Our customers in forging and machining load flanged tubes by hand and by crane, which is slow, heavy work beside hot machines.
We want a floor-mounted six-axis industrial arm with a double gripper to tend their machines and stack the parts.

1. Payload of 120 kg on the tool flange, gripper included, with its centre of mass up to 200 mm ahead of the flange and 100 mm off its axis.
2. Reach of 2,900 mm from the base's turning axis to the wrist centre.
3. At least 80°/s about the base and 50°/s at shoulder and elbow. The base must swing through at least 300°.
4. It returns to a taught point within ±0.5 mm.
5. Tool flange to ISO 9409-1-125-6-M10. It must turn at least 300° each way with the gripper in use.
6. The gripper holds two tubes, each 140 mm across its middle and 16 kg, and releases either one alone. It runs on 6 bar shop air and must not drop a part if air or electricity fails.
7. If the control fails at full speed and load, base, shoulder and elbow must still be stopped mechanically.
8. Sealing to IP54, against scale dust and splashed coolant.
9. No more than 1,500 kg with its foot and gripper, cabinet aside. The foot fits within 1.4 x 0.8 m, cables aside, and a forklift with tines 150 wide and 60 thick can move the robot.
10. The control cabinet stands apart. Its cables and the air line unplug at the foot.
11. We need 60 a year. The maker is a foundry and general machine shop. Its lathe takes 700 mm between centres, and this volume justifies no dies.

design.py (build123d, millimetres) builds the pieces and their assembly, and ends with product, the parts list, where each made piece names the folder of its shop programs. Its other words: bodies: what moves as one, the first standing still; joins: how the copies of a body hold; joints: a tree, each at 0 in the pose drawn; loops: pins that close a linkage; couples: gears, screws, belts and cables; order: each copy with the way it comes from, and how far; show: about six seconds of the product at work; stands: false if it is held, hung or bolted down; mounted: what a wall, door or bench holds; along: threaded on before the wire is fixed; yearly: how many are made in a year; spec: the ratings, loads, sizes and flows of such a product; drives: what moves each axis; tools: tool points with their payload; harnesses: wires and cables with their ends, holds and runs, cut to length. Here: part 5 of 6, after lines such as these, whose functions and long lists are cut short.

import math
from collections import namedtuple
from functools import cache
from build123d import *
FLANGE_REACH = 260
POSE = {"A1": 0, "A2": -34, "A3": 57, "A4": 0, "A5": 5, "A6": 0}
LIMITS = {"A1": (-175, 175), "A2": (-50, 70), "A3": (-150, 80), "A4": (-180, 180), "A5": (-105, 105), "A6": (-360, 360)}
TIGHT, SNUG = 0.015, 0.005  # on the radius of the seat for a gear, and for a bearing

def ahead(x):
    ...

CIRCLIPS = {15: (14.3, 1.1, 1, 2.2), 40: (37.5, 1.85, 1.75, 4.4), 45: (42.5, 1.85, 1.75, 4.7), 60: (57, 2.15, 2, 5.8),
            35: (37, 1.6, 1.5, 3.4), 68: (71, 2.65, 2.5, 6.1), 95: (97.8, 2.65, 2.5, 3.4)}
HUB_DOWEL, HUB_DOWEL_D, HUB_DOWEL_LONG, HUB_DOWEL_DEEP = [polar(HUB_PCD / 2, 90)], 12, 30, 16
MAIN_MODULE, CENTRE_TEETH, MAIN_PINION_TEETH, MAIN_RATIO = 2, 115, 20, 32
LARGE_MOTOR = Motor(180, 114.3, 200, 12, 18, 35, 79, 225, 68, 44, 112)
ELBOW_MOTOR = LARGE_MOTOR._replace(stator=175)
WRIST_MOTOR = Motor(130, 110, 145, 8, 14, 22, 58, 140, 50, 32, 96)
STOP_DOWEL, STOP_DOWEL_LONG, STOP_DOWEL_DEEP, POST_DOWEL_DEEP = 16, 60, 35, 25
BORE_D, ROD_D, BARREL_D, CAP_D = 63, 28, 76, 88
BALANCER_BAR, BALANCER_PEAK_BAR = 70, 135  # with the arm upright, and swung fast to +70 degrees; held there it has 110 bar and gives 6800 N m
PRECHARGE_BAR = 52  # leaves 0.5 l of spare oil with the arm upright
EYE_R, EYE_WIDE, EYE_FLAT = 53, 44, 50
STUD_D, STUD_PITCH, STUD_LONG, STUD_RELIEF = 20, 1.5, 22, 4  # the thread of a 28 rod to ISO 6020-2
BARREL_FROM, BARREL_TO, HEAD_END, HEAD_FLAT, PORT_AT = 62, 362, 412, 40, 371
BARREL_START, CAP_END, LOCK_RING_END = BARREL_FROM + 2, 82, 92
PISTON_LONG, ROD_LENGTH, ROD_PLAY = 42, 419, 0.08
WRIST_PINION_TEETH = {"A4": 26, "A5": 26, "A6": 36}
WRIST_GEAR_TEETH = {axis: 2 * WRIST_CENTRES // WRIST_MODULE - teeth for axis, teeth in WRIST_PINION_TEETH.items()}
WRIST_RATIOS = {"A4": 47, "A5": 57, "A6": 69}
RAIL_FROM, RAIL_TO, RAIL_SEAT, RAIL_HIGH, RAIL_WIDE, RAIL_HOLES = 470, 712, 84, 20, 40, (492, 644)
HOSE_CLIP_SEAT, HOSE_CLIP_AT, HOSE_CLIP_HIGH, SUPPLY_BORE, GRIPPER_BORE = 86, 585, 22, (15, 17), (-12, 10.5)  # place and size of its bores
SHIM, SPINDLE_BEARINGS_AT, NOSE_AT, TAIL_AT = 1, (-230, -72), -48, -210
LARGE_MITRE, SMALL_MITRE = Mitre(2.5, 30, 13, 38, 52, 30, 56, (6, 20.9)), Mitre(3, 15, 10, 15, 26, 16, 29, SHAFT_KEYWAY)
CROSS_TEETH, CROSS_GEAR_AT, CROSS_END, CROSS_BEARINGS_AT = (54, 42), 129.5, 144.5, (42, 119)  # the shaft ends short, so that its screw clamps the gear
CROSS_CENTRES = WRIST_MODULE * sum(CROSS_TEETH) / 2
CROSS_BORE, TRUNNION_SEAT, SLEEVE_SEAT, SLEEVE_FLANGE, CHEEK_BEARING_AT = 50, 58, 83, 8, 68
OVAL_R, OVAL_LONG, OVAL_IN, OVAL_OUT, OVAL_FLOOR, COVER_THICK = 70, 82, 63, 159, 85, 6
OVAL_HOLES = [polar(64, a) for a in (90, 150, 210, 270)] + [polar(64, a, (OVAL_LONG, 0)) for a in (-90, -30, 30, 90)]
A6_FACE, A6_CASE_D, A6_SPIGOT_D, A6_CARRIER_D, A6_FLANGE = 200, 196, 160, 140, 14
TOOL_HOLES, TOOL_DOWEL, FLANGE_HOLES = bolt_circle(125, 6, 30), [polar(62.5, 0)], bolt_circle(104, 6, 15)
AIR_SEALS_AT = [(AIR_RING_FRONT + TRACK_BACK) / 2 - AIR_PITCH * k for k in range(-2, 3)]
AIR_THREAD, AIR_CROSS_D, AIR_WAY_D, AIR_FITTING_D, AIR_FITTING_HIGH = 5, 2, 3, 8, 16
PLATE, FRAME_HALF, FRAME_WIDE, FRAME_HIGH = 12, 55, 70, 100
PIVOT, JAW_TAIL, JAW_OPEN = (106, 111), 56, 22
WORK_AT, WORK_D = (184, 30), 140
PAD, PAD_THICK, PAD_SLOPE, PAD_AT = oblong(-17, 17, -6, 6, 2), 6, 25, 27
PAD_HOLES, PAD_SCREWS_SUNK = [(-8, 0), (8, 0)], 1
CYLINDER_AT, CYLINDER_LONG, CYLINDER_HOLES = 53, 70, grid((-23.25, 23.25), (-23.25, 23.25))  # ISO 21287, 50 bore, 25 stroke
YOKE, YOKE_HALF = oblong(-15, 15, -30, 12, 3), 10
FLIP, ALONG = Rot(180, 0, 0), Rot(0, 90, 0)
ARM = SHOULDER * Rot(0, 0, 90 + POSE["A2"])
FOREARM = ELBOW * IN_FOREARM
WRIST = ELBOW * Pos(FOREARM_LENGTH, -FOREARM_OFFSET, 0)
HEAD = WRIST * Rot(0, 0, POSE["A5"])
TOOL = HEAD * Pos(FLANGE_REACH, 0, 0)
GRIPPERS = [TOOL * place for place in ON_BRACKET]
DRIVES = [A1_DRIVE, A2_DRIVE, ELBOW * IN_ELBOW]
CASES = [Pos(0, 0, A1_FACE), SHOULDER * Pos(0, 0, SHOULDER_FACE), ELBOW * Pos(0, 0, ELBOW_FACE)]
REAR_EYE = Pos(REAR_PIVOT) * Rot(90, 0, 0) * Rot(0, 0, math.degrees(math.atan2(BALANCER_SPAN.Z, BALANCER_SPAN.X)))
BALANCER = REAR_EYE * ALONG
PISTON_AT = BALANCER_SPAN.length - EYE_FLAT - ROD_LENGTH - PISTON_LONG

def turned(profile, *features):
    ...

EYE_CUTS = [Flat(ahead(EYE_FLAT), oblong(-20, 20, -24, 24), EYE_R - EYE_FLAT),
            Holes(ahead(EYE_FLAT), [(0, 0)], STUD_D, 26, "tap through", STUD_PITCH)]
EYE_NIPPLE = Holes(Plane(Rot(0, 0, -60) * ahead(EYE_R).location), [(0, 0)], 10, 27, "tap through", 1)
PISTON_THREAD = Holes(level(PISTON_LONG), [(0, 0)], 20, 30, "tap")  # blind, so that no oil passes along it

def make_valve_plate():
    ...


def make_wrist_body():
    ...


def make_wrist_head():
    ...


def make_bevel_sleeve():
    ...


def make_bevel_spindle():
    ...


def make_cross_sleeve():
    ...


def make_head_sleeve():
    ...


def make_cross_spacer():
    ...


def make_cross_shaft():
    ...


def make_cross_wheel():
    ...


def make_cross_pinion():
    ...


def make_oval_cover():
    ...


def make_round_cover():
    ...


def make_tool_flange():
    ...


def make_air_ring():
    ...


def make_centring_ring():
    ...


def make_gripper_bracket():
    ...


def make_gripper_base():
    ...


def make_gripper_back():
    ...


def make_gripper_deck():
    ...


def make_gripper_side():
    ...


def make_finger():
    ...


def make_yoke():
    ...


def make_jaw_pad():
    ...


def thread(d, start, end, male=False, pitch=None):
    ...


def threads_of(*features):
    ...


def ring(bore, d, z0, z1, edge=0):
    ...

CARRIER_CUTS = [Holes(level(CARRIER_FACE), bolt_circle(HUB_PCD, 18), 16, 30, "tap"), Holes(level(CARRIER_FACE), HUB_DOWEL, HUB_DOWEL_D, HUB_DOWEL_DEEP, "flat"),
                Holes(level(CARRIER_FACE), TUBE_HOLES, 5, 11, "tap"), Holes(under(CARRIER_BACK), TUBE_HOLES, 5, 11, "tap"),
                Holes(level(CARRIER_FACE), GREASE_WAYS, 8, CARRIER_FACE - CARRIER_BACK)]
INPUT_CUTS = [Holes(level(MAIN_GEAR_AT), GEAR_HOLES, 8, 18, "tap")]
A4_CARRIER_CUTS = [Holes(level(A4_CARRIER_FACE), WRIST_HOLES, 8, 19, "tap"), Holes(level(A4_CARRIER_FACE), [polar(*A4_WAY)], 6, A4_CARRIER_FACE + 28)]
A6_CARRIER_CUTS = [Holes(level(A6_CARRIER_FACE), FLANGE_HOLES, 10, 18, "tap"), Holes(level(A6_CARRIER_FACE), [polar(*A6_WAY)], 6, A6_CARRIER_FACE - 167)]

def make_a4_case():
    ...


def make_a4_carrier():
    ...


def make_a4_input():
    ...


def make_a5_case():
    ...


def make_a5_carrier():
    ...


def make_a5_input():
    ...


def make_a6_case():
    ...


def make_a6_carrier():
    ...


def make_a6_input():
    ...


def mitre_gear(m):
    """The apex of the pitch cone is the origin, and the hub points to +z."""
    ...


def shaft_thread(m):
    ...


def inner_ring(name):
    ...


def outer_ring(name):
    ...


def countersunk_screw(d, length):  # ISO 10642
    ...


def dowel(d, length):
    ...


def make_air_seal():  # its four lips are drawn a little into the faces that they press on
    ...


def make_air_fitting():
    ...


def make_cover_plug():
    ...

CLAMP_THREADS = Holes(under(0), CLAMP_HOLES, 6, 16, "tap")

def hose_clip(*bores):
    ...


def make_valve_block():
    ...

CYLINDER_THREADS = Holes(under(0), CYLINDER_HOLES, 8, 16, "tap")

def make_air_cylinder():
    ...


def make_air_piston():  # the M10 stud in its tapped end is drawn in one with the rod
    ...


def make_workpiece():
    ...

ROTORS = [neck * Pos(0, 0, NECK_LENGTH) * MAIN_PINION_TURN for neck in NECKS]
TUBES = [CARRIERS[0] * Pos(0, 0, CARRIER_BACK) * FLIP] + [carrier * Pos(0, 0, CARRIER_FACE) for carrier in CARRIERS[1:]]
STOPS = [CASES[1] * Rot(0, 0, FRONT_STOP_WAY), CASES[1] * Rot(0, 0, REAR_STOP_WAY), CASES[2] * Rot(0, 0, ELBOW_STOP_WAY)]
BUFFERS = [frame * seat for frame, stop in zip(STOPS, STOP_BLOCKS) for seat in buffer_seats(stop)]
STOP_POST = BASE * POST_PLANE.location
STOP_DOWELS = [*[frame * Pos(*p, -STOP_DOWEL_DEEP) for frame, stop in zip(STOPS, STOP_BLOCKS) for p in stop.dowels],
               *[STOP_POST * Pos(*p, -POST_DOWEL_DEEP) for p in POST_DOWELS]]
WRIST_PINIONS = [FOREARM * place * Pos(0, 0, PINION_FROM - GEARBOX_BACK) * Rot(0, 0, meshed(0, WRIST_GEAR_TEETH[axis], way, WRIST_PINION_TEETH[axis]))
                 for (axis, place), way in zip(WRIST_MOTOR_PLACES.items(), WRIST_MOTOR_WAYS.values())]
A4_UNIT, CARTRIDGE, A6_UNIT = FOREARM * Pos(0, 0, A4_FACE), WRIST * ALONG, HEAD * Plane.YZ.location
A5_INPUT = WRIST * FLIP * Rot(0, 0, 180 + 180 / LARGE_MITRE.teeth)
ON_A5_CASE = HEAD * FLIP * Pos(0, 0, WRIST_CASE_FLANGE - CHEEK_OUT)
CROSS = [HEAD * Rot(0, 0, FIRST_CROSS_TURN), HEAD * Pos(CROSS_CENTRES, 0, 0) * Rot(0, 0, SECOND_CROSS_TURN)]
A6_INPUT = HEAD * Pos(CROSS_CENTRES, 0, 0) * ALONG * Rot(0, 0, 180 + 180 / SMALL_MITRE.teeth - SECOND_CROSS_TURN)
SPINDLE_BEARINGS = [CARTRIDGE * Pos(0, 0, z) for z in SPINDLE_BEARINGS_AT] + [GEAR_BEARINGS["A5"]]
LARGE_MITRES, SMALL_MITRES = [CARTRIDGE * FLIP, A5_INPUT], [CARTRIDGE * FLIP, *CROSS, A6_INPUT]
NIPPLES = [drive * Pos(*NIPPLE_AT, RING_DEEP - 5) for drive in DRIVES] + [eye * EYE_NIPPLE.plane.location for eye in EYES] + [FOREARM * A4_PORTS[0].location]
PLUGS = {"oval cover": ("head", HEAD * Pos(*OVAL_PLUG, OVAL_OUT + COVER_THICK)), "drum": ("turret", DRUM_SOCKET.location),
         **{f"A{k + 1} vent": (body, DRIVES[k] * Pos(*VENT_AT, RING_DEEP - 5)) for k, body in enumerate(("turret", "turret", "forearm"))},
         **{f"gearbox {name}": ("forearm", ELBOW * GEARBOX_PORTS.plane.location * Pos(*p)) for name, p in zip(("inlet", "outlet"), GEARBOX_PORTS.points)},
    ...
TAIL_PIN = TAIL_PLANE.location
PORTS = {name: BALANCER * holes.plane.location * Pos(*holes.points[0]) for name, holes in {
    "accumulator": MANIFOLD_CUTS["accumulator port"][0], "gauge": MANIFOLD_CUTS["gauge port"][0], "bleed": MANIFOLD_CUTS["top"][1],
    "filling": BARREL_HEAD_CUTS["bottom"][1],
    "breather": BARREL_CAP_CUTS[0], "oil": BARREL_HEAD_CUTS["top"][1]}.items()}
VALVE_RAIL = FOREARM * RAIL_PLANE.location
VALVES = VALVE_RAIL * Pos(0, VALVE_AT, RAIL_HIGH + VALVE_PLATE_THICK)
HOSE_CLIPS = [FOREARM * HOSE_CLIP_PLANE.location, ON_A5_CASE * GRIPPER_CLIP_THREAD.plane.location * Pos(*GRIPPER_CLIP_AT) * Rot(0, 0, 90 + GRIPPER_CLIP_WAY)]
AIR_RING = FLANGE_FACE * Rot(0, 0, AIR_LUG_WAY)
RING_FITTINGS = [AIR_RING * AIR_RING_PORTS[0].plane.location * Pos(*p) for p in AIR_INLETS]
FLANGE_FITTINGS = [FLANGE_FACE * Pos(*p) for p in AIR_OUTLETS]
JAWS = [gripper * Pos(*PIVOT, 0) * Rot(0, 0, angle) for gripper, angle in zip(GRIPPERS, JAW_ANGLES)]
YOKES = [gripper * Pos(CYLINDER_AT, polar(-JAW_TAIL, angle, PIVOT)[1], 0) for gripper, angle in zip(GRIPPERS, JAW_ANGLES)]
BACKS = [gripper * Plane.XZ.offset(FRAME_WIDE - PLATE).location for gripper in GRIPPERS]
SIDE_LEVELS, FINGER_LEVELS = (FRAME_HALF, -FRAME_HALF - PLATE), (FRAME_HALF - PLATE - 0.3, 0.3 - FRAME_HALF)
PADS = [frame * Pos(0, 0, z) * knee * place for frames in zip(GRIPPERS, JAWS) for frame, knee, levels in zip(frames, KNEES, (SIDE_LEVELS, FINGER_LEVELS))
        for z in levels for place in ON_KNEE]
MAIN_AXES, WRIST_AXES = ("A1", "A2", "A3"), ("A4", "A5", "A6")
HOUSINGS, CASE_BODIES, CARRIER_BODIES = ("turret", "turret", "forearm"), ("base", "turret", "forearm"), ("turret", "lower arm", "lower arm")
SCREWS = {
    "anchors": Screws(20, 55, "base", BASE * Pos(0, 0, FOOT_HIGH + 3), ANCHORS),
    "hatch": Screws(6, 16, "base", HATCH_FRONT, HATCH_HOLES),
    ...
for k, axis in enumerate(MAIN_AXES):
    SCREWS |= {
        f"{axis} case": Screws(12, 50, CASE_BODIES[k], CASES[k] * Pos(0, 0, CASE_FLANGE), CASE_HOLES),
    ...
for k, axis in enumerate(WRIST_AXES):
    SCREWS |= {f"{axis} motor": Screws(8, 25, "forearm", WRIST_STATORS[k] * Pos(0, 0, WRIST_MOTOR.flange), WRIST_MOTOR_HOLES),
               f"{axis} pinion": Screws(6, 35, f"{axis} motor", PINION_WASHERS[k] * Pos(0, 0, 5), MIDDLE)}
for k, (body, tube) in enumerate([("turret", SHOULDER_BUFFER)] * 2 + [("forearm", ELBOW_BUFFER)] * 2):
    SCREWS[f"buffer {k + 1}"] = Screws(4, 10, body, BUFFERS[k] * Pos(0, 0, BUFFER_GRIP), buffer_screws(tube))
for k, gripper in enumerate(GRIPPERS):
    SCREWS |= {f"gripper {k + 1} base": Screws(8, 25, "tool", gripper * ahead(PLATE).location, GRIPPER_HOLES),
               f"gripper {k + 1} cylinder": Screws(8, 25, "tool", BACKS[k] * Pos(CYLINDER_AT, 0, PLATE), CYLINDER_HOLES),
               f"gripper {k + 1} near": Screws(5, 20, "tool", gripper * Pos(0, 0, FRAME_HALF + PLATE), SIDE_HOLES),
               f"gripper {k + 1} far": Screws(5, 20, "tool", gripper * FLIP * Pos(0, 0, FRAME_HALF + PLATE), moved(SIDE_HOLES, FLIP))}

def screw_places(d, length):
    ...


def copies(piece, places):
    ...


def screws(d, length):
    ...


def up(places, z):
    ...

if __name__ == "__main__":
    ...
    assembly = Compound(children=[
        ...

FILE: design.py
        VALVE_RAIL * Pos(0, 0, RAIL_HIGH) * make_valve_plate(),  # Valve plate-1
        VALVES * make_valve_block(),  # Valve block-1
        HOSE_CLIPS[0] * hose_clip(SUPPLY_BORE, GRIPPER_BORE),  # Forearm clip-1
        HOSE_CLIPS[1] * hose_clip(GRIPPER_BORE),  # Gripper clip-1
        A4_UNIT * make_a4_case(),  # A4 case-1
        A4_UNIT * make_a4_carrier(),  # A4 carrier-1
        A4_UNIT * make_a4_input(),  # A4 input-1
        WRIST * make_wrist_body(),  # Wrist body-1
        CARTRIDGE * make_bevel_sleeve(),  # Bevel sleeve-1
        CARTRIDGE * make_bevel_spindle(),  # Bevel spindle-1
        *copies(inner_ring("6008"), SPINDLE_BEARINGS),  # Spindle bearing inner
        *copies(outer_ring("6008"), SPINDLE_BEARINGS),  # Spindle bearing outer
        CARTRIDGE * Pos(0, 0, NOSE_AT) * inner_ring("NKIA5902"),  # Nose bearing inner-1
        CARTRIDGE * Pos(0, 0, NOSE_AT) * outer_ring("NKIA5902"),  # Nose bearing outer-1
        CARTRIDGE * Pos(0, 0, TAIL_AT) * inner_ring("6802"),  # Tail bearing inner-1
        CARTRIDGE * Pos(0, 0, TAIL_AT) * outer_ring("6802"),  # Tail bearing outer-1
        *copies(mitre_gear(LARGE_MITRE), LARGE_MITRES),  # Large bevel gear
        *copies(mitre_gear(SMALL_MITRE), SMALL_MITRES),  # Small bevel gear
        *copies(turned(ring(40.1, 50, 0, SHIM)), up(LARGE_MITRES, LARGE_MITRE.back)),  # Large shim
        *copies(turned(ring(15.1, 21, 0, SHIM)), up(SMALL_MITRES, SMALL_MITRE.back)),  # Small shim
        WRIST * make_cross_sleeve(),  # Cross sleeve-1
        HEAD * Pos(CROSS_CENTRES, 0, 0) * make_head_sleeve(),  # Head sleeve-1
        *copies(make_cross_spacer(), CROSS),  # Cross spacer
        *copies(make_cross_shaft(), CROSS),  # Cross shaft
        CROSS[0] * Pos(0, 0, CROSS_GEAR_AT) * make_cross_wheel(),  # Cross wheel-1

        CROSS[1] * Pos(0, 0, CROSS_GEAR_AT) * make_cross_pinion(),  # Cross pinion-1
        HEAD * Pos(0, 0, CHEEK_BEARING_AT) * inner_ring("6914"),  # Cheek bearing inner-1
        HEAD * Pos(0, 0, CHEEK_BEARING_AT) * outer_ring("6914"),  # Cheek bearing outer-1
        HEAD * FLIP * make_a5_case(),  # A5 case-1
        WRIST * FLIP * make_a5_carrier(),  # A5 carrier-1
        A5_INPUT * make_a5_input(),  # A5 input-1
        HEAD * make_wrist_head(),  # Wrist head-1
        ON_A5_CASE * make_round_cover(),  # Round cover-1
        HEAD * Pos(0, 0, OVAL_OUT) * make_oval_cover(),  # Oval cover-1
        *copies(countersunk_screw(4, 16), [HEAD * Pos(*p, OVAL_OUT + COVER_THICK) for p in OVAL_HOLES]),  # Cover screw
        *copies(make_cover_plug(), [place for _, place in PLUGS.values()]),  # Cover plug
        A6_UNIT * make_a6_case(),  # A6 case-1
        A6_UNIT * make_a6_carrier(),  # A6 carrier-1
        A6_INPUT * make_a6_input(),  # A6 input-1
        A6_UNIT * Pos(0, 0, FLANGE_REACH) * make_tool_flange(),  # Tool flange-1
        AIR_RING * make_air_ring(),  # Air ring-1
        *copies(make_air_seal(), [AIR_RING * Pos(0, 0, z) for z in AIR_SEALS_AT]),  # Air seal
        *copies(make_air_fitting(), RING_FITTINGS + FLANGE_FITTINGS),  # Air fitting
        A6_UNIT * Pos(*TOOL_DOWEL[0], FLANGE_REACH - 12) * dowel(10, 24),  # Tool dowel-1
        A6_UNIT * Pos(0, 0, FLANGE_REACH) * make_centring_ring(),  # Centring ring-1
        TOOL * make_gripper_bracket(),  # Gripper bracket-1
        *copies(make_gripper_base(), [gripper * ahead(0).location for gripper in GRIPPERS]),  # Gripper base
        *copies(make_gripper_back(), BACKS),  # Gripper back
        *copies(make_gripper_deck(), [gripper * ahead(FRAME_HIGH).location for gripper in GRIPPERS]),  # Gripper deck
        *copies(make_gripper_side(), [gripper * Pos(0, 0, z) for gripper in GRIPPERS for z in SIDE_LEVELS]),  # Gripper side
        *copies(make_finger(), [jaw * Pos(0, 0, z) for jaw in JAWS for z in FINGER_LEVELS]),  # Finger
        *copies(dowel(10, 2 * PLATE), [jaw * Pos(0, 0, side * FRAME_HALF - PLATE) for jaw in JAWS for side in (1, -1)]),  # Pivot pin
        *copies(dowel(10 + 2 * SNUG, 100), [jaw * Pos(-JAW_TAIL, 0, -50) for jaw in JAWS]),  # Tail pin
        *copies(make_yoke(), up(YOKES, -YOKE_HALF)),  # Yoke
        *copies(make_air_cylinder(), [back * Pos(CYLINDER_AT, 0, 0) * FLIP for back in BACKS]),  # Air cylinder
        *copies(make_air_piston(), [yoke * Pos(0, YOKE[0][1], 0) * Rot(-90, 0, 0) for yoke in YOKES]),  # Air piston
        *copies(make_jaw_pad(), PADS),  # Jaw pad
        *copies(countersunk_screw(3, 10), [pad * Pos(*p, PAD_THICK - PAD_SCREWS_SUNK) for pad in PADS for p in PAD_HOLES]),  # Pad screw
        GRIPPERS[1] * Pos(*WORK_AT) * make_workpiece(),  # Workpiece-1
        *screws(3, 8),  # Screw M3x8
        *screws(4, 10),  # Screw M4x10
        *screws(4, 14),  # Screw M4x14
        *screws(5, 20),  # Screw M5x20
        *screws(5, 35),  # Screw M5x35
        *screws(6, 8),  # Screw M6x8
        *screws(6, 12),  # Screw M6x12
        *screws(6, 16),  # Screw M6x16
        *screws(6, 20),  # Screw M6x20
        *screws(6, 25),  # Screw M6x25
        *screws(6, 30),  # Screw M6x30
        *screws(6, 35),  # Screw M6x35
        *screws(6, 40),  # Screw M6x40
        *screws(6, 60),  # Screw M6x60
        *screws(6, 70),  # Screw M6x70
        *screws(6, 80),  # Screw M6x80
        *screws(8, 20),  # Screw M8x20
        *screws(8, 25),  # Screw M8x25
        *screws(8, 30),  # Screw M8x30
        *screws(8, 40),  # Screw M8x40
        *screws(8, 55),  # Screw M8x55
        *screws(8, 130),  # Screw M8x130
        *screws(10, 30),  # Screw M10x30
        *screws(10, 40),  # Screw M10x40
        *screws(10, 70),  # Screw M10x70
        *screws(10, 160),  # Screw M10x160
        *screws(12, 35),  # Screw M12x35
        *screws(12, 50),  # Screw M12x50
        *screws(16, 70),  # Screw M16x70
        *screws(16, 120),  # Screw M16x120
        *screws(16, 300),  # Screw M16x300
        *screws(20, 55),  # Screw M20x55
    ])


# ================================================================ product
IRON, CAST_ALU, ALU, MILD, S355, C45, ALLOY, GEAR_STEEL = ("ductile iron", "aluminium A356", "aluminium 6061-T6", "mild steel S235",
                                                           "structural steel S355", "steel C45", "alloy steel 42CrMo4",
                                                           "case-hardening steel 16MnCr5")
SILVER, BLACK, BRIGHT = "#c4c8d0 paint", "black paint", "steel"


def made(material, finish, *names):
    return {name: {"folder": name.lower().replace(" ", "_"), "material": material, "finish": finish} for name in names}


def bought(name, finish, grams, threads=(), material="steel"):
    return {"bought": name, "finish": finish, "material": material, "grams": grams, **({"threads": list(threads)} if threads else {})}


def axial(d, z0, z1, male=False, pitch=None):
    return thread(d, (0, 0, z0), (0, 0, z1), male, pitch)


def servomotor(kind, name, m, grams):
    return {f"{kind} stator": bought(name, BLACK, grams[0]), f"{kind} rotor": bought(name, BRIGHT, grams[1], threads_of(shaft_thread(m))),
            f"{kind} brake": bought(name, BLACK, grams[2]), f"{kind} encoder": bought(name, BLACK, grams[3])}


def bearing(kind, name, grams=None):
    return {f"{kind} bearing {side}": bought(name, BRIGHT, grams * share) if grams else {"bought": name}
            for side, share in (("inner", 0.35), ("outer", 0.65))}


MAIN_TORQUE = (3900, 9800)
MAIN_REDUCER = f"hollow cycloidal reducer with main bearings and output seal, {MAIN_RATIO}:1, {MAIN_TORQUE[0]} N m rated, {MAIN_TORQUE[1]} N m peak"
A4_REDUCER = f"hollow cycloidal reducer with main bearings, splined input and output seal, {WRIST_RATIOS['A4']}:1, 730 N m rated"
A5_REDUCER = f"cycloidal reducer with main bearings and output seal, {WRIST_RATIOS['A5']}:1, 780 N m rated"
A6_REDUCER = f"cycloidal reducer with main bearings and output seal, {WRIST_RATIOS['A6']}:1, 410 N m rated"
CONNECTOR, IO_CONNECTOR = "heavy-duty connector set 16B with hinged lid, modular inserts, 500 V 40 A", "heavy-duty connector set 3A, 8 poles, 50 V 10 A"
VALVE_UNIT = "valve block with two 5/2 double solenoid valves, 24 V 3 W, and a non-return valve in its supply"
AIR_CYLINDER = "compact air cylinder ISO 21287, 50 x 25, 10 bar"
PIECES = {
    **made(IRON, BLACK, "Base"), **made(IRON, SILVER, "Turret", "Lower arm", "Forearm"),
    **made(CAST_ALU, SILVER, "Elbow housing", "Wrist body", "Wrist head", "Motor neck"),
    **made(MILD, "#55585f paint", "Floor beam", "Fork pocket"), **made(MILD, BLACK, "Connector panel", "Battery hatch", "Valve plate", "Cable bracket"),
    **made(MILD, "zinc steel", "Base floor", "Clamp stand"),
    **made(S355, SILVER, "Shoulder stop", "Rear stop", "Elbow stop", "Buffer", "Elbow buffer"),
    **made(C45, "zinc steel", "Cable tube"), **made(S355, BLACK, "Barrel", "Stop post"), **made("phosphor bronze", "bronze", "Thrust ring"),
    **made(C45, BLACK, "Lock ring"), **made(ALLOY, BLACK, "Barrel cap"),
    **made(C45, BLACK, "Barrel head", "Manifold", "Balancer eye", "Pin cap"), **made("cast iron", BRIGHT, "Piston"),
    **made(C45, BRIGHT, "Pinion washer", "Bevel sleeve", "Cross sleeve", "Head sleeve", "Cross spacer", "Centring ring"),
    **made(ALLOY, "chrome", "Piston rod"), **made(ALLOY, "blackened steel", "Front pin", "Rear pin"),
    **made(ALLOY, BRIGHT, "A4 shaft", "A5 shaft", "Bevel spindle", "A6 spindle", "A6 shaft", "Muff", "Cross shaft", "Tool flange"),
    **made(GEAR_STEEL, BRIGHT, "Centre gear", "Main pinion", "A4 pinion", "A5 pinion", "A6 pinion", "A4 gear", "A5 gear", "A6 gear", "Cross wheel",
           "Cross pinion"),
    **made(ALU, SILVER, "Oval cover", "Round cover", "Valve rail"),
    **made(ALU, "aluminium", "Gripper bracket", "Gripper base", "Gripper back", "Gripper deck", "Gripper side", "Finger"),
    **made(C45, "blackened steel", "Yoke"), **made("rubber NBR", "black rubber", "Mouth seal"), **made("rubber NBR", "#a8913a rubber", "Jaw pad"),
    **made("FR4", "green", "Battery board"), **made(ALU, "aluminium", "Air ring"),
    "Reducer case": bought(MAIN_REDUCER, BRIGHT, 29000), "Reducer carrier": bought(MAIN_REDUCER, BRIGHT, 48000, threads_of(*CARRIER_CUTS)),
    "Reducer input": bought(MAIN_REDUCER, BRIGHT, 5000, threads_of(*INPUT_CUTS)),
    "A4 case": bought(A4_REDUCER, "blackened steel", 3400), "A4 carrier": bought(A4_REDUCER, BRIGHT, 11000, threads_of(*A4_CARRIER_CUTS)),
    "A4 input": bought(A4_REDUCER, BRIGHT, 1100),
    "A5 case": bought(A5_REDUCER, SILVER, 3500), "A5 carrier": bought(A5_REDUCER, BRIGHT, 11000), "A5 input": bought(A5_REDUCER, BRIGHT, 1100),
    "A6 case": bought(A6_REDUCER, BRIGHT, 3200), "A6 carrier": bought(A6_REDUCER, BRIGHT, 5500, threads_of(*A6_CARRIER_CUTS)),
    "A6 input": bought(A6_REDUCER, BRIGHT, 380),
    **servomotor("Main", "servomotor 180 frame, 400 V 5.5 kW 14 A, 35 N m, 3000 rpm at most, with oil seal, 72 N m brake and absolute encoder",
                 LARGE_MOTOR, (19000, 8500, 5500, 600)),
    **servomotor("Elbow", "servomotor 180 frame, 400 V 4.4 kW 10.5 A, 28 N m, 3000 rpm at most, with oil seal, 72 N m brake and absolute encoder",
                 ELBOW_MOTOR, (15000, 6500, 5500, 600)),
    **servomotor("Wrist", "servomotor 130 frame, 400 V 1.5 kW 5 A, 7.2 N m, 3000 rpm at most, with oil seal, 19 N m brake and absolute encoder",
                 WRIST_MOTOR, (5000, 2200, 1500, 300)),
    **bearing("Shaft", "ball bearing 6002 C3, 15 x 32 x 9", 30), **bearing("Tail", "BEARING 6802"),
    **bearing("Spindle", "ball bearing 6008-2RS C3, 40 x 68 x 15", 190),
    **bearing("Nose", "needle roller and angular contact ball bearing NKIA 5902, 15 x 28 x 18", 50),
    **bearing("Pinion", "ball bearing 6009-2RS, 45 x 75 x 16", 245), **bearing("A4 gear", "ball bearing 6012-2RS, 60 x 95 x 18", 420),
    **bearing("A6 gear", "double-row angular contact ball bearing 3202-2RS, 15 x 35 x 15.9", 66),
    **bearing("Cheek", "ball bearing 6914-2RS, 70 x 100 x 16", 340), **bearing("Eye", "needle roller bearing NA6907, 35 x 55 x 36", 300),
    **{f"Circlip {size}": {**bought(f"circlip {'DIN 471' if d < size else 'DIN 472' if size < 95 else 'SB'} {size} x {thick:g}", "blackened steel",
                                    round(0.021 * d * thick * broad, 1), material="spring steel"), "flexible": True}
       for size, (d, _, thick, broad) in CIRCLIPS.items()},
    "Large shim": bought("shim ring DIN 988 40x50x1", BRIGHT, 5.5), "Small shim": bought("shim ring DIN 988 15x21x1", BRIGHT, 1.3),
    "Large bevel gear": bought("hardened mitre gear, module 2.5, 30 teeth, keyed bore 38", BRIGHT, 370),
    "Small bevel gear": bought("hardened mitre gear, module 3, 15 teeth, keyed bore 15", BRIGHT, 75),
    "Main key": bought("parallel key DIN 6885 A 10x8x45", BRIGHT, 27), "Pinion key": bought("parallel key DIN 6885 A 6x6x40", BRIGHT, 11),
    "Low key": bought("parallel key DIN 6885-3 A 6x4x20", BRIGHT, 4), "Small key": bought("parallel key DIN 6885 A 5x5x12", BRIGHT, 2),
    "Lip seal": bought("radial shaft seal 105 x 130 x 12 NBR", "black rubber", 70, material="rubber NBR"),
    "Base seal": bought("radial shaft seal 175 x 200 x 15 NBR", "black rubber", 160, material="rubber NBR"),
    "A4 seal": bought("radial shaft seal 60 x 80 x 8 NBR", "black rubber", 28, material="rubber NBR"),
    "Piston seal": bought("polyurethane piston U-cup ISO 5597 63 x 53 x 8, 400 bar", "blue plastic", 6, material="TPU"),
    "Rod seal": bought("polyurethane rod U-cup ISO 5597 28 x 36 x 6.3, 400 bar", "blue plastic", 2.3, material="TPU"),
    "Wiper": bought("polyurethane rod wiper ISO 6195 28 x 36 x 5", "blue plastic", 1.8, material="TPU"),
    **{name: {**bought(f"slit guide band {size}, bronze-filled PTFE", "brown plastic", 4, material="PTFE"), "flexible": True}
       for name, size in (("Piston band", "63 x 1.55 x 5.6"), ("Rod band", "28 x 1.55 x 9.7"))},
    "Tie washer": bought("hardened heavy washer DIN 6340 17 x 45 x 6", "blackened steel", 64),
    "Bellows clip": bought("worm-drive hose clip DIN 3017 50-70 x 9", "zinc steel", 22),
    "Stop dowel": bought(f"hardened dowel pin ISO 8734 {STOP_DOWEL} m6 x {STOP_DOWEL_LONG}", BRIGHT, 94),
    "Bellows": bought("rod bellows 28/60 x 100", "black rubber", 150, material="rubber NBR"),
    "Grease nipple": bought("grease nipple DIN 71412 M10x1", "zinc steel", 8, [axial(10, 0, -6, True, 1)]),
    "Cover plug": bought("screw plug DIN 906 M10x1", BRIGHT, 3, [axial(10, 0, -COVER_THICK, True, 1)]),
    "Accumulator": bought(f"diaphragm accumulator 2 l, 210 bar, with port seal, precharged to {PRECHARGE_BAR} bar and filled to {BALANCER_BAR}", BLACK, 5500,
                          [axial(18, 0, -13, True, 1.5)]),
    "Gauge": bought("pressure gauge 63 mm, 250 bar, with port seal", "white paint", 250, [axial(12, 0, -11, True, 1.5)]),
    "Bleed valve": bought("hydraulic test point M10x1 with port seal", "zinc steel", 50, [axial(10, 0, -8, True, 1)]),
    "Filling valve": bought("hydraulic filling and relief valve with port seal, set to 160 bar", BLACK, 600, [axial(12, 0, -12, True, 1.5)]),
    "Wheel key": bought("parallel key DIN 6885 B 5x5x14", BRIGHT, 3), "Support washer": bought("support washer DIN 988 S 15x21x1.5", BRIGHT, 2),
    "Tail pin": bought("hardened dowel pin ISO 8734 10 m6 x 100", BRIGHT, 61),
    "Breather": bought("breather M6", "zinc steel", 15, [axial(6, 0, -6, True)]),
    "Base socket": bought(CONNECTOR, "grey paint", 260, material="aluminium"),
    "Base plug": bought(CONNECTOR, "grey paint", 420, material="aluminium"),
    "IO socket": bought(IO_CONNECTOR, "grey paint", 40, material="aluminium"),
    "IO plug": bought(IO_CONNECTOR, "grey paint", 70, material="aluminium"),
    "Regulator": bought("air pressure regulator with push-in ports, 10 mm in and twin 8 mm out, 10 bar", "aluminium", 220, material="aluminium"),
    "Cable clamp": bought("split clamp for conduit 48, with swivel ring and sealing strain-relief insert", "black plastic", 130, material="PA6"),
    "Elbow clamp": bought("split clamp for conduit 36, with swivel ring and strain-relief insert", "black plastic", 70, material="PA6"),
    "Conduit clamp": bought("split clamp for conduit 36, with swivel ring and tapped plate", "black plastic", 100, threads_of(CLAMP_THREADS), "PA6"),
    "Forearm clip": bought("twin hose clamp 12 and 10", "black plastic", 15, material="PA6"),
    "Gripper clip": bought("hose clamp 10", "black plastic", 10, material="PA6"),
    "Lead clip": bought("cable clamp 6", "black plastic", 10, material="PA6"),
    "Air seal": bought("X-ring AS568-165 NBR 80, rotary seal for a 160 shaft", "black rubber", 3.6, material="rubber NBR"),
    "Air fitting": bought("push-in fitting M5 for 4 mm hose, with hexagon socket and sealing ring", "chrome", 3.5, [axial(AIR_THREAD, 0, -4, True)], "brass"),
    "Valve block": bought(VALVE_UNIT, "black plastic", 740, material="aluminium"),
    "Air cylinder": bought(AIR_CYLINDER, "aluminium", 480, threads_of(CYLINDER_THREADS), "aluminium"),
    "Air piston": bought(AIR_CYLINDER, "chrome", 200, [axial(10, 0, 14, True)]),
    "Workpiece": {**bought("flanged tube, the workpiece", "aluminium", 16000, material="aluminium"), "prop": True},
    **{name: {"bought": size} for name, size in {
        "Case O-ring": "ORING 353.6x4", "Carrier O-ring": "ORING 325.5x2.5", "Neck O-ring": "ORING 75.2x3", "Tube O-ring": "ORING 146x2.5",
        "Barrel seal": "ORING 68.8x2", "Port seal": "ORING 10.5x2",
        "Hub dowel": f"ISO2338 {HUB_DOWEL_D}x{HUB_DOWEL_LONG}", "Tool dowel": "ISO2338 10x24", "Pivot pin": "ISO2338 10x24", "Standoff": "STANDOFF M3x16",
        "Cover screw": "ISO10642 M4x16", "Floor screw": "ISO10642 M6x16", "Pad screw": "ISO10642 M3x10", "Anchor washer": "ISO7089 M20"}.items()},
    **{f"Screw M{s.d}x{s.length}": {"bought": f"ISO4762 M{s.d}x{s.length}", "finish": "zinc steel"} for s in SCREWS.values()}}
# Threads by which the balancer's own pieces are screwed together
TURNED_THREADS = {"Barrel": [axial(BARREL_D, BARREL_START, LOCK_RING_END + 4, True, 2), axial(BARREL_D, 350, 324, True, 2)],
                  "Barrel cap": [axial(STUD_D, EYE_FLAT - STUD_LONG, EYE_FLAT - STUD_RELIEF, True, STUD_PITCH), axial(BARREL_D, CAP_END, 67, False, 2)],
                  "Lock ring": [axial(BARREL_D, LOCK_RING_END, CAP_END, False, 2)],
                  "Barrel head": [axial(BARREL_D, 326, 345, False, 2)],
                  "Piston rod": [axial(20, -26, -5, True), axial(STUD_D, ROD_LENGTH + STUD_LONG, ROD_LENGTH + STUD_RELIEF, True, STUD_PITCH)]}
for piece_name, planned in (TURNED_THREADS | {"Balancer eye": threads_of(*EYE_CUTS, EYE_NIPPLE), "Piston": threads_of(PISTON_THREAD)}).items():
    PIECES[piece_name]["threads"] = planned


def each(names, *numbers):
    """The copies of these pieces that have these numbers, or the first."""
    return [f"{name}-{n}" for name in names.split(", ") for n in numbers or (1,)]


def screw_names(name):
    s = SCREWS[name]
    return [f"Screw M{s.d}x{s.length}-{n}" for n, (owner, _) in enumerate(screw_places(s.d, s.length), 1) if owner == name]


def motor_copies(axis, parts="stator, brake, encoder"):
    kind, n = {"A1": ("Main", 1), "A2": ("Main", 2), "A3": ("Elbow", 1), "A4": ("Wrist", 1), "A5": ("Wrist", 2), "A6": ("Wrist", 3)}[axis]
    return [f"{kind} {part}-{n}" for part in parts.split(", ")]


def point(frame, *p):
    return list((frame * Pos(*p)).position) if p else list(frame.position)


def way(frame, *v):
    return list((frame * Pos(*(v or (0, 0, 1)))).position - frame.position)


ON_CASE, ON_CARRIER = "Reducer case, Case O-ring", "Reducer carrier, Hub dowel, Cable tube, Tube O-ring"
ON_HOUSING = "Lip seal, Grease nipple, Motor neck, Neck O-ring, Pinion bearing outer"
CLAMP_COPIES = each("Cable clamp") + each("Conduit clamp", 1, 2, 3)
BODIES = {
    "base": each("Base"),
    "turret": [*each("Turret, Carrier O-ring, Cable bracket, Mouth seal, Rear pin, Tie washer, Pin cap, Eye bearing inner"), *each(ON_CARRIER), *each(ON_CASE, 2),
               *each(ON_HOUSING + ", Buffer", 1, 2), *each("Shoulder stop, Rear stop"), *each("Stop dowel", 1, 2, 3, 4), CLAMP_COPIES[1],
               *motor_copies("A1"), *motor_copies("A2"), "Cable clamp-2"],
    "lower arm": [*each("Lower arm, Front pin"), *each(ON_CARRIER, 2, 3), *CLAMP_COPIES[2:], "Eye bearing inner-2", *each("Thrust ring", 1, 2)],
    "forearm": [*each("Elbow housing, Elbow stop, Elbow clamp, Forearm, A4 case, A4 seal"),
                *each("A4 gear bearing outer, Circlip 95, Valve rail, Valve plate, Valve block, Forearm clip"), *each("Stop dowel", 5, 6), "Grease nipple-6",
                *each(ON_CASE, 3), *each(ON_HOUSING, 3), *each("Elbow buffer", 1, 2),
                *[c for axis in ("A3", *WRIST_AXES) for c in motor_copies(axis)]],
    "wrist": [*each("Wrist body, A4 carrier, A5 carrier, Bevel sleeve, Cross sleeve, Cheek bearing inner"), *each("Spindle bearing outer", 1, 2),
              *each("Shaft bearing outer", 1, 2)],
    "head": [*each("Wrist head, A5 case, A6 case, Round cover, Oval cover, Cheek bearing outer, Head sleeve, Air ring, Gripper clip"),
             *each("Shaft bearing outer", 3, 4), *each("Cover screw", *range(1, 9)), *each("Air seal", *range(1, 6)), *each("Air fitting", 1, 2, 3, 4)],
    "tool": [*each("Tool flange, A6 carrier, Tool dowel, Centring ring, Gripper bracket, Workpiece"), *each("Air fitting", 5, 6, 7, 8),
             *each("Gripper base, Gripper back, Gripper deck, Air cylinder", 1, 2), *each("Gripper side, Pivot pin", 1, 2, 3, 4)],
    "balancer": each("Barrel, Barrel cap, Barrel head, Manifold, Bellows, Rod seal, Barrel seal, Port seal, Accumulator, Gauge")
                + each("Bleed valve, Filling valve, Breather, Balancer eye, Eye bearing outer, Lock ring, Rod band, Wiper, Bellows clip") + ["Grease nipple-4"],
    "balancer rod": each("Piston rod, Piston, Piston seal") + each("Piston band", 1, 2) + each("Balancer eye, Eye bearing outer", 2) + ["Grease nipple-5"],
    **{f"{axis} input": each("Reducer input, Centre gear", n) for n, axis in enumerate(MAIN_AXES, 1)},
    **{f"{axis} motor": motor_copies(axis, "rotor") + each("Main pinion, Main key, Pinion bearing inner, Circlip 45", n) for n, axis in enumerate(MAIN_AXES, 1)},
    **{f"{axis} motor": motor_copies(axis, "rotor") + each(f"{axis} pinion") + each("Pinion key, Pinion washer", n)
       for n, axis in enumerate(WRIST_AXES, 1)},
    "A4 shaft": each("A4 shaft, A4 gear, A4 input, A4 gear bearing inner, Circlip 60, Circlip 68, Low key") + ["Spindle bearing outer-3"],
    "A5 shaft": each("A5 shaft, A5 gear, A6 gear bearing outer, Circlip 40, Circlip 35") + ["Spindle bearing inner-3", "Low key-2"],
    "A5 spindle": [*each("Bevel spindle, Large bevel gear, Large shim, Nose bearing outer, Tail bearing outer"), *each("Spindle bearing inner", 1, 2),
                   "Low key-3"],
    "A6 shaft": each("A6 shaft, A6 gear, Small key, A6 gear bearing inner") + each("Circlip 15", 1, 2),
    "A6 spindle": [*each("A6 spindle, Small bevel gear, Small shim, Muff, Nose bearing inner, Tail bearing inner"), "Small key-2"],
    "cross wheel": each("Cross wheel"),
    "A5 input": ["A5 input-1", "Large bevel gear-2", "Large shim-2", "Low key-4"],
    **{body: [*each("Cross shaft, Cross spacer, Support washer, Wheel key", n), *each("Small bevel gear, Small shim", n + 1), f"Small key-{n + 2}",
              f"Pinion washer-{n + 3}", *each("Shaft bearing inner", 2 * n - 1, 2 * n), *gears]
       for n, body, gears in ((1, "first cross shaft", []), (2, "second cross shaft", ["Cross pinion-1"]))},
    "A6 input": ["A6 input-1", "Small bevel gear-4", "Small shim-4", "Small key-5"],
    **{f"jaw {n}": [f"Tail pin-{n}", *each("Finger", 2 * n - 1, 2 * n)] for n in (1, 2)},
    **{f"grip {n}": each("Air piston, Yoke", n) for n in (1, 2)}}
for screw_set, screw in SCREWS.items():
    BODIES[screw.body] += screw_names(screw_set)
for k, (body, _) in enumerate(PLUGS.values(), 1):
    BODIES[body].append(f"Cover plug-{k}")
for k in range(len(PADS)):
    BODIES[f"jaw {k // 8 + 1}" if k // 4 % 2 else "tool"] += [f"Jaw pad-{k + 1}", *each("Pad screw", 2 * k + 1, 2 * k + 2)]


def hinge(name, on, frame, moves=None, **more):
    return {"name": name, "type": "hinge", "on": on, "moves": moves or name, "at": point(frame), "axis": way(frame), **more}


def robot_axis(name, on, moves, frame):
    braked = {"after": {other: 0 for other in DRIVEN if other != name}} if name in WRIST_AXES else {}  # the other drives stand while a wrist axis turns
    return hinge(name, on, frame, moves, range=[limit - POSE[name] for limit in LIMITS[name]], **braked)


DRIVEN = [*POSE, "grip 1", "grip 2"]
GRIP_STROKE = JAW_TAIL * math.sin(math.radians(JAW_OPEN))
JOINTS = [
    robot_axis("A1", "base", "turret", CASES[0]), robot_axis("A2", "turret", "lower arm", CASES[1]),
    robot_axis("A3", "lower arm", "forearm", CASES[2]),
    robot_axis("A4", "forearm", "wrist", A4_UNIT), robot_axis("A5", "wrist", "head", WRIST),
    robot_axis("A6", "head", "tool", A6_UNIT * Pos(0, 0, A6_FACE)),
    *[hinge(f"{axis} input", body, drive) for axis, body, drive in zip(MAIN_AXES, HOUSINGS, DRIVES)],
    *[hinge(f"{axis} motor", body, rotor) for axis, body, rotor in zip(MAIN_AXES, HOUSINGS, ROTORS)],
    *[hinge(f"{axis} motor", "forearm", pinion) for axis, pinion in zip(WRIST_AXES, WRIST_PINIONS)],
    *[hinge(f"{axis} shaft", "forearm", A4_UNIT) for axis in WRIST_AXES], hinge("A5 spindle", "wrist", CARTRIDGE),
    hinge("A6 spindle", "wrist", CARTRIDGE), hinge("A5 input", "wrist", A5_INPUT),
    hinge("first cross shaft", "wrist", CROSS[0]), hinge("cross wheel", "head", CROSS[0]), hinge("second cross shaft", "head", CROSS[1]),
    hinge("A6 input", "head", A6_INPUT),
    hinge("balancer", "turret", REAR_EYE),
    hinge("balancer rod", "balancer", BALANCER, type="slide", range=[BARREL_FROM - PISTON_AT, BARREL_TO - PISTON_LONG - PISTON_AT]),
    *[hinge(f"jaw {n}", "tool", jaw) for n, jaw in enumerate(JAWS, 1)],
    *[hinge(f"grip {n}", "tool", yoke * Rot(-90, 0, 0), type="slide", range=travel)
      for n, yoke, travel in zip((1, 2), YOKES, ([0, GRIP_STROKE], [-GRIP_STROKE, 0]))]]


def couple(follows, drive, ratio, first, second, **more):
    return {"follows": follows, "drive": drive, "ratio": ratio, "between": [first, second], **more}


# The wrist is a differential: A4 also turns the A5 and A6 motors, and A5 the A6 motor; the controller takes that out.
COUPLES = [
    *[couple(f"{axis} input", axis, MAIN_RATIO, f"Reducer input-{n}", f"Reducer carrier-{n}", unit=True) for n, axis in enumerate(MAIN_AXES, 1)],
    *[couple(f"{axis} motor", f"{axis} input", -CENTRE_TEETH / MAIN_PINION_TEETH, f"Main pinion-{n}", f"Centre gear-{n}")
      for n, axis in enumerate(MAIN_AXES, 1)],
    couple("A4 shaft", "A4", WRIST_RATIOS["A4"], "A4 input-1", "A4 carrier-1", unit=True),
    couple("A5 input", "A5", WRIST_RATIOS["A5"], "A5 input-1", "A5 case-1", unit=True),
    couple("A6 input", "A6", WRIST_RATIOS["A6"], "A6 input-1", "A6 carrier-1", unit=True),
    couple("A5 spindle", "A5 input", 1, "Large bevel gear-1", "Large bevel gear-2"),
    couple("second cross shaft", "A6 input", -1, "Small bevel gear-3", "Small bevel gear-4"),
    couple("cross wheel", "second cross shaft", -CROSS_TEETH[1] / CROSS_TEETH[0], "Cross wheel-1", "Cross pinion-1"),
    couple("A6 spindle", "first cross shaft", 1, "Small bevel gear-1", "Small bevel gear-2"),
    *[couple(f"{axis} motor", f"{axis} shaft", -WRIST_GEAR_TEETH[axis] / WRIST_PINION_TEETH[axis], f"{axis} pinion-1", f"{axis} gear-1")
      for axis in WRIST_AXES]]


def pressed(*pairs):
    return [[a if a[-1].isdigit() and "-" in a[-3:] else f"{a}-1" for a in pair] + ["press"] for pair in pairs]

# Cap screws but the anchors are of class 12.9; all, like the balancer's threads, go in with locking compound; the large bevel gear goes on its spindle with retaining compound.
# Flanges and covers of the gear rooms, and the base's floor, panel and hatch, get liquid gasket. None of these films is drawn
JOINS = [
    *[[pocket, beam, "weld"] for pocket in each("Fork pocket", 1, 2) for beam in each("Floor beam", 1, 2)],  # MIG fillets
    ["Bellows clip-1", "Bellows-1", "clamp"],
    ["Muff-1", "A6 spindle-1", "glue"], ["Large bevel gear-1", "Bevel spindle-1", "glue"],  # retaining compound
    *pressed(*[(f"Standoff-{n}", "Battery hatch") for n in (1, 2, 3, 4)], *[(f"Hub dowel-{n}", f"Reducer carrier-{n}") for n in (1, 2, 3)],
             ("Lip seal-1", "Turret"), ("Lip seal-2", "Turret"), ("Lip seal-3", "Elbow housing"), ("Rear pin", "Turret"), ("Bellows", "Barrel head"),
             ("Tool dowel", "Tool flange"), ("Centring ring", "Gripper bracket"), ("Base seal", "Base"), ("A4 seal", "Forearm"),
             ("Piston seal", "Piston"), ("Mouth seal", "Cable tube-1"),
             *[(f"Stop dowel-{n + 1}", ("Turret", "Turret", "Elbow housing", "Base")[n // 2]) for n in range(len(STOP_DOWELS))],
             *[(f"Pinion bearing inner-{n}", f"Main pinion-{n}") for n in (1, 2, 3)],
             ("Eye bearing outer-1", "Balancer eye-1"), ("Eye bearing outer-2", "Balancer eye-2"), ("Eye bearing inner-1", "Rear pin"),
             ("Eye bearing inner-2", "Front pin"),
             ("A4 gear bearing outer", "Forearm"), ("A4 gear bearing inner", "A4 gear"), ("Spindle bearing outer-3", "A4 gear"),
             ("Spindle bearing inner-3", "A5 gear"), ("A6 gear bearing outer", "A5 gear"), ("A6 gear bearing inner", "A6 shaft"),
             ("A6 gear", "A6 shaft"), ("A5 gear", "A5 shaft"), ("A4 gear", "A4 shaft"), ("Cross pinion", "Cross shaft-2"),
             *[(f"{end} bearing {side}", seat) for end in ("Nose", "Tail") for side, seat in (("inner", "A6 spindle"), ("outer", "Bevel spindle"))],
             *[(f"Spindle bearing {side}-{n}", seat) for n in (1, 2) for side, seat in (("inner", "Bevel spindle"), ("outer", "Bevel sleeve"))],
             *[pair for n in (1, 2, 3, 4) for pair in ((f"Shaft bearing inner-{n}", f"Cross shaft-{(n + 1) // 2}"),
                                                       (f"Shaft bearing outer-{n}", "Cross sleeve" if n < 3 else "Head sleeve"))],
             ("Large bevel gear-2", "A5 input"), ("Small bevel gear-1", "A6 spindle"),
             ("Small bevel gear-2", "Cross shaft-1"),
             ("Small bevel gear-3", "Cross shaft-2"), ("Small bevel gear-4", "A6 input"),
             ("Cross sleeve-1", "Wrist body"), ("Head sleeve", "Wrist head"), ("Cheek bearing inner", "Cross sleeve-1"),
             ("Cheek bearing outer", "Wrist head"),
             *[pair for n in (1, 2, 3, 4) for pair in ((f"Pivot pin-{n}", f"Gripper side-{n}"), (f"Tail pin-{(n + 1) // 2}", f"Finger-{n}"))])]

UP, DOWN, OUT = (0, 0, 1), (0, 0, -1), (1, 0, 0)


def put(names, frame=None, side=UP, travel=100, **more):
    step = {"put": [names] if isinstance(names, str) else names, **more}
    return step if frame is None else step | {"from": way(frame, *side), "travel": travel}


def lead_in(names, frame, *moves):
    return put(names, path=[way(frame, *move) for move in moves])


def fasten(name, clear=5):
    return put(screw_names(name), SCREWS[name].face, UP, SCREWS[name].length + clear)


def fasten_round(name):
    """Screws round a tube come in from the side, one by one."""
    s = SCREWS[name]
    return [lead_in(copy, s.face, (0, 0, s.length + 2), (*p, 0)) for copy, p in zip(screw_names(name), s.points)]


def plug(name):
    return put(f"Cover plug-{list(PLUGS).index(name) + 1}", PLUGS[name][1], UP, 20)


def group(name, *steps):
    return {"group": name, "steps": list(steps)}


def rings(kind, n=1):
    return each(f"{kind} bearing inner, {kind} bearing outer", n)


def reducer_steps(n):
    axis, k = MAIN_AXES[n - 1], n - 1
    return [group(f"{axis} reducer", put(each("Reducer case, Reducer carrier, Reducer input", n)), put(f"Case O-ring-{n}", CASES[k], DOWN, 30),
                  put(f"Centre gear-{n}", DRIVES[k]), fasten(f"{axis} gear"),
                  group(f"{axis} tube", put(f"Cable tube-{n}"), put(f"Tube O-ring-{n}", TUBES[k], DOWN, 200)),
                  put(f"@{axis} tube", TUBES[k], UP, 200), fasten(f"{axis} tube"), put(f"Hub dowel-{n}", CASES[k], UP, 30)),
            put(f"@{axis} reducer", CASES[k], UP, 300), fasten(f"{axis} case")]


def main_motor_steps(n):
    axis, k = MAIN_AXES[n - 1], n - 1
    return [put(f"Grease nipple-{n}", DRIVES[k], UP, 40), plug(f"{axis} vent"),
            group(f"{axis} neck", put(f"Motor neck-{n}"), put(f"Neck O-ring-{n}", DRIVES[k], DOWN, 20)), put(f"@{axis} neck", DRIVES[k], UP, 300),
            fasten(f"{axis} neck"),
            group(f"{axis} motor", put(motor_copies(axis, "stator, rotor, brake, encoder")), put(f"Main key-{n}", ROTORS[k], OUT, 20),
                  group(f"{axis} pinion", put(f"Main pinion-{n}"), put(rings("Pinion", n), ROTORS[k], DOWN), put(f"Circlip 45-{n}", ROTORS[k], DOWN)),
                  put(f"@{axis} pinion", ROTORS[k], DOWN), fasten(f"{axis} pinion")),
            put(f"@{axis} motor", DRIVES[k], UP, 400), fasten(f"{axis} motor")]


def wrist_motor_steps(n):
    axis, pinion = WRIST_AXES[n - 1], WRIST_PINIONS[n - 1]
    return [group(f"{axis} motor", put(motor_copies(axis, "stator, rotor, brake, encoder")), put(f"Pinion key-{n}", pinion, OUT, 20),
                  put(f"{axis} pinion-1", pinion), put(f"Pinion washer-{n}", pinion),
                  fasten(f"{axis} pinion")), put(f"@{axis} motor", FOREARM, DOWN, 120), fasten(f"{axis} motor")]


def stop_steps(n, name, *buffers):
    return [put(each("Stop dowel", 2 * n - 1, 2 * n), STOPS[n - 1], UP, 50),
            group(f"stop {n}", put(name), *[step for k, copy in enumerate(buffers, n) for step in (put(copy, BUFFERS[k - 1], UP, 40), fasten(f"buffer {k}", 40))]),
            put(f"@stop {n}", STOPS[n - 1]), fasten(f"stop {n}")]


def cross_shaft_steps(n, sleeve):
    frame = CROSS[n - 1]
    return [group(f"cross shaft {n}", put(sleeve), put(rings("Shaft", 2 * n - 1), frame, DOWN), put(f"Cross shaft-{n}", frame, DOWN, 120),
                  put(f"Cross spacer-{n}", frame), put(rings("Shaft", 2 * n), frame), put(f"Support washer-{n}", frame),
                  put(f"Small shim-{n + 1}", frame, DOWN), put([f"Small key-{n + 2}", f"Wheel key-{n}"], frame, OUT, 30),
                  put(f"Small bevel gear-{n + 1}", frame, DOWN)),
            put(f"@cross shaft {n}", HEAD, UP, 170), fasten(f"sleeve {n}")]


def gripper_steps(n):
    frame, near, far = GRIPPERS[n - 1], 2 * n - 1, 2 * n

    def pads(*numbers):
        return [put(names, PADS[k - 1], UP, 12) for number in numbers for k in [8 * n - 8 + number]
                for names in (f"Jaw pad-{k}", each("Pad screw", 2 * k - 1, 2 * k))]

    return [put(f"Gripper base-{n}", frame, OUT), fasten(f"gripper {n} base"),
            group(f"jaw drive {n}", put(each("Air cylinder, Air piston", n)), put(f"Gripper back-{n}", BACKS[n - 1]), fasten(f"gripper {n} cylinder"),
                  put(f"Yoke-{n}", frame, (0, 1, 0), 30),
                  put(f"Tail pin-{n}", frame), put(f"Finger-{near}", frame), put(f"Finger-{far}", frame, DOWN), *pads(5, 6, 7, 8)),
            put(f"@jaw drive {n}", frame, OUT, 150), put(f"Gripper deck-{n}", frame, UP, 150),
            *[lead_in("Workpiece-1", frame, (0, -30, 0), (300, 0, 0))] * (n - 1),
            *[step for side, k, z, numbers in (("far", far, -100, (3, 4)), ("near", near, 100, (1, 2))) for step in (
                group(f"side {k}", put(f"Gripper side-{k}"), *pads(*numbers)), lead_in(f"@side {k}", frame, (0, 0, z), (-15, -15, 0), (0, -300, 0)),
                put(screw_names(f"gripper {n} {side}"), path=[way(frame, 0, 0, z / 4), way(frame, 0, -200, 0)]))],
            *[lead_in(f"Pivot pin-{k}", frame, (0, 0, z), (0, -300, 0)) for k, z in ((near, 40), (far, -40))]]


WORLD = Location()
ORDER = [
    put("Floor beam-1"), put(each("Fork pocket", 1, 2), WORLD), put("Floor beam-2", WORLD, (0, -1, 0), 200),
    group("base",
          put("Base-1"), plug("A1 outlet"), put("Base seal-1", WORLD), put(each("Stop dowel", 7, 8), STOP_POST, UP, 40),
          group("base floor", put("Base floor-1"), fasten("earth"), put("Clamp stand-1", WORLD), fasten("stand"), put("Lead clip-1", WORLD),
                fasten("lead clip")),
          put("@base floor", WORLD, DOWN, 150), put(each("Floor screw", *range(1, 9)), WORLD, DOWN, 20)),
    put("@base", WORLD, UP, 200), put(each("Anchor washer", *range(1, 9)), WORLD, UP, 20), fasten("anchors"),
    *reducer_steps(1), put("Carrier O-ring-1", WORLD, UP, 40),
    group("turret", put("Turret-1"), plug("drum"), *[put(f"Lip seal-{n}", DRIVES[n - 1], DOWN) for n in (1, 2)]), put("@turret", WORLD, UP, 200),
    fasten("A1 output"), put("Mouth seal-1", WORLD, UP, 30), put("Rear pin-1", TAIL_PIN), put("Tie washer-1", TAIL_PIN, DOWN), fasten("rear pin", 40),
    put("Stop post-1", STOP_POST), fasten("post"),
    put("Cable bracket-1", WORLD, UP, 400), fasten("bracket"), *main_motor_steps(1),
    *reducer_steps(2), *main_motor_steps(2),
    *stop_steps(1, "Shoulder stop-1", "Buffer-1"), *stop_steps(2, "Rear stop-1", "Buffer-2"),
    group("lower arm", put("Lower arm-1"), plug("A2 outlet"), plug("A3 outlet")),
    put("@lower arm", ARM, UP, 300), fasten("A2 output"), fasten("arm earth"),
    group("elbow", put("Elbow housing-1"), put("Lip seal-3", DRIVES[2], DOWN), *reducer_steps(3), *main_motor_steps(3),
          *stop_steps(3, "Elbow stop-1", *each("Elbow buffer", 1, 2)),
          plug("gearbox inlet"), plug("gearbox outlet")),
    put("@elbow", ARM, DOWN, 300), fasten("A3 output"),
    group("forearm",
          put("Forearm-1"), put("A4 seal-1", FOREARM), put("Grease nipple-6", NIPPLES[5], UP, 20), plug("A4 vent"),
          group("A4 drive", put("A4 shaft-1"), put("Low key-1", FOREARM, OUT, 20),
                group("A4 gear", put(rings("A4 gear")), put("Circlip 95-1", FOREARM, DOWN), put("A4 gear-1", FOREARM, DOWN),
                      put("Circlip 60-1", FOREARM)), put("@A4 gear", FOREARM, DOWN)),
          put("@A4 drive", FOREARM, DOWN, 720),  # the large circlips ride in on the gears' hubs, and are then sprung into their grooves
          group("A5 drive", put("A5 shaft-1"), put("Low key-2", FOREARM, OUT, 20),
                group("A5 gear", put(rings("Spindle", 3)), put("Circlip 68-1", FOREARM, DOWN), put("A5 gear-1", FOREARM, DOWN),
                      put("Circlip 40-1", FOREARM)), put("@A5 gear", FOREARM, DOWN)),
          put("@A5 drive", FOREARM, DOWN, 820),
          group("A6 drive", put("A6 shaft-1"), put("Circlip 15-2", FOREARM, DOWN), put(rings("A6 gear"), FOREARM, DOWN)),
          put("@A6 drive", FOREARM, DOWN, 860), put("Circlip 35-1", FOREARM, DOWN), put("Small key-1", FOREARM, OUT, 20), put("A6 gear-1", FOREARM, DOWN),
          put("Circlip 15-1", FOREARM, DOWN)),
    put("@forearm", FOREARM, UP, 200), *fasten_round("forearm"),
    group("wrist",
          put("Wrist body-1"), plug("A4 outlet"), plug("A5 inlet"),
          group("bevel cartridge", put("Bevel sleeve-1"), put(rings("Spindle", 1), FOREARM, DOWN), put(rings("Spindle", 2), FOREARM),
                put("Bevel spindle-1", FOREARM, DOWN, 220), put("Large shim-1", FOREARM), put("Low key-3", FOREARM, OUT, 30), put("Large bevel gear-1", FOREARM),
                group("A6 spindle", put("A6 spindle-1"), put(rings("Nose"), FOREARM), put("Small shim-1", FOREARM), put("Small key-2", FOREARM, OUT, 10),
                      put("Small bevel gear-1", FOREARM)),
                put("@A6 spindle", FOREARM, UP, 250), put(rings("Tail"), FOREARM, DOWN), put("Muff-1", FOREARM, DOWN)),
          put("@bevel cartridge", FOREARM, DOWN, 250), fasten("cartridge"), put(each("A4 case, A4 carrier, A4 input"), FOREARM, DOWN),
          *fasten_round("A4 output")),
    put("@wrist", FOREARM, UP, 150), *fasten_round("A4 case"), *[step for n in (1, 2, 3) for step in wrist_motor_steps(n)],
    group("head", put("Wrist head-1"), plug("A6 inlet")), put("@head", HEAD, OUT, 300),
    group("A5 reducer", put(each("A5 case, A5 carrier, A5 input")), put("Large shim-2", HEAD), put("Low key-4", A5_INPUT, OUT, 20),
          put("Large bevel gear-2", HEAD)),
    put("@A5 reducer", HEAD, DOWN, 150), fasten("A5 carrier"), put("Round cover-1", HEAD, DOWN), fasten("A5 case"),
    *cross_shaft_steps(1, "Cross sleeve-1"), *cross_shaft_steps(2, "Head sleeve-1"),
    put(rings("Cheek"), HEAD), put("Cross wheel-1", HEAD), put("Cross pinion-1", HEAD), put(each("Pinion washer", 4, 5), HEAD), fasten("cross 1"),
    fasten("cross 2"),
    put("Oval cover-1", HEAD), put(each("Cover screw", *range(1, 9)), HEAD, UP, 20), plug("oval cover"), plug("A5 outlet"),
    group("A6 reducer", put(each("A6 case, A6 carrier, A6 input")), put("Small shim-4", A6_INPUT, DOWN), put("Small key-5", A6_INPUT, OUT, 20),
          put("Small bevel gear-4", A6_INPUT, DOWN)),
    put("@A6 reducer", A6_UNIT, UP, 120), fasten("A6 case"),
    group("air ring", put("Air ring-1"), *[put(f"Air seal-{n}", AIR_RING, UP, 40) for n in (5, 4, 3, 2, 1)],
          put(each("Air fitting", 1, 2, 3, 4), AIR_RING, OUT, 20)),
    put("@air ring", A6_UNIT), fasten("air ring"),
    put("Tool flange-1", A6_UNIT), fasten("A6 output"), plug("A6 outlet"), put(each("Air fitting", 5, 6, 7, 8), A6_UNIT, UP, 20),
    group("balancer",
          put("Barrel-1"), put("Barrel seal-1", BALANCER, UP, 20),
          group("piston", put("Piston rod-1"), put("Piston-1", BALANCER, DOWN, 40), put("Piston seal-1", BALANCER, DOWN, 30),
                put("Piston band-1", BALANCER, DOWN, 15), put("Piston band-2", BALANCER, UP, 15)),
          put("@piston", BALANCER, UP, 280),
          group("barrel head", put("Barrel head-1"), put("Rod band-1", BALANCER, DOWN, 70), put("Rod seal-1", BALANCER, UP, 30),
                put("Wiper-1", BALANCER, UP, 30)),
          put("@barrel head", BALANCER, UP, 280), group("bellows", put("Bellows-1"), put("Bellows clip-1", BALANCER, DOWN, 20)),
          put("@bellows", BALANCER, UP, 200), put("Lock ring-1", BALANCER, DOWN, 40),
          put("Barrel cap-1", BALANCER, DOWN, 40), put("Balancer eye-1", BALANCER, DOWN, 40), put("Balancer eye-2", BALANCER, UP, 40),
          *[put(rings("Eye", n), REAR_EYE, DOWN, 50) for n in (1, 2)], put("Thrust ring-1", REAR_EYE, UP, 20), put("Thrust ring-2", REAR_EYE, DOWN, 20),
          *[put(f"Grease nipple-{n}", NIPPLES[n - 1], UP, 7) for n in (4, 5)],
          put("Port seal-1", PORTS["oil"]), put("Manifold-1", PORTS["oil"]), fasten("manifold"),
          *[put(f"{name}-1", PORTS[name.split()[0].lower()], UP, 20)
            for name in ("Filling valve", "Accumulator", "Gauge", "Bleed valve", "Breather")]),
    put("@balancer", REAR_EYE, UP, 300, turn={"at": point(REAR_EYE), "axis": way(REAR_EYE), "angle": 12}), put("Front pin-1", ARM, UP, 130),
    fasten("front pin"), put("Pin cap-1", TAIL_PIN), fasten("pin cap"),
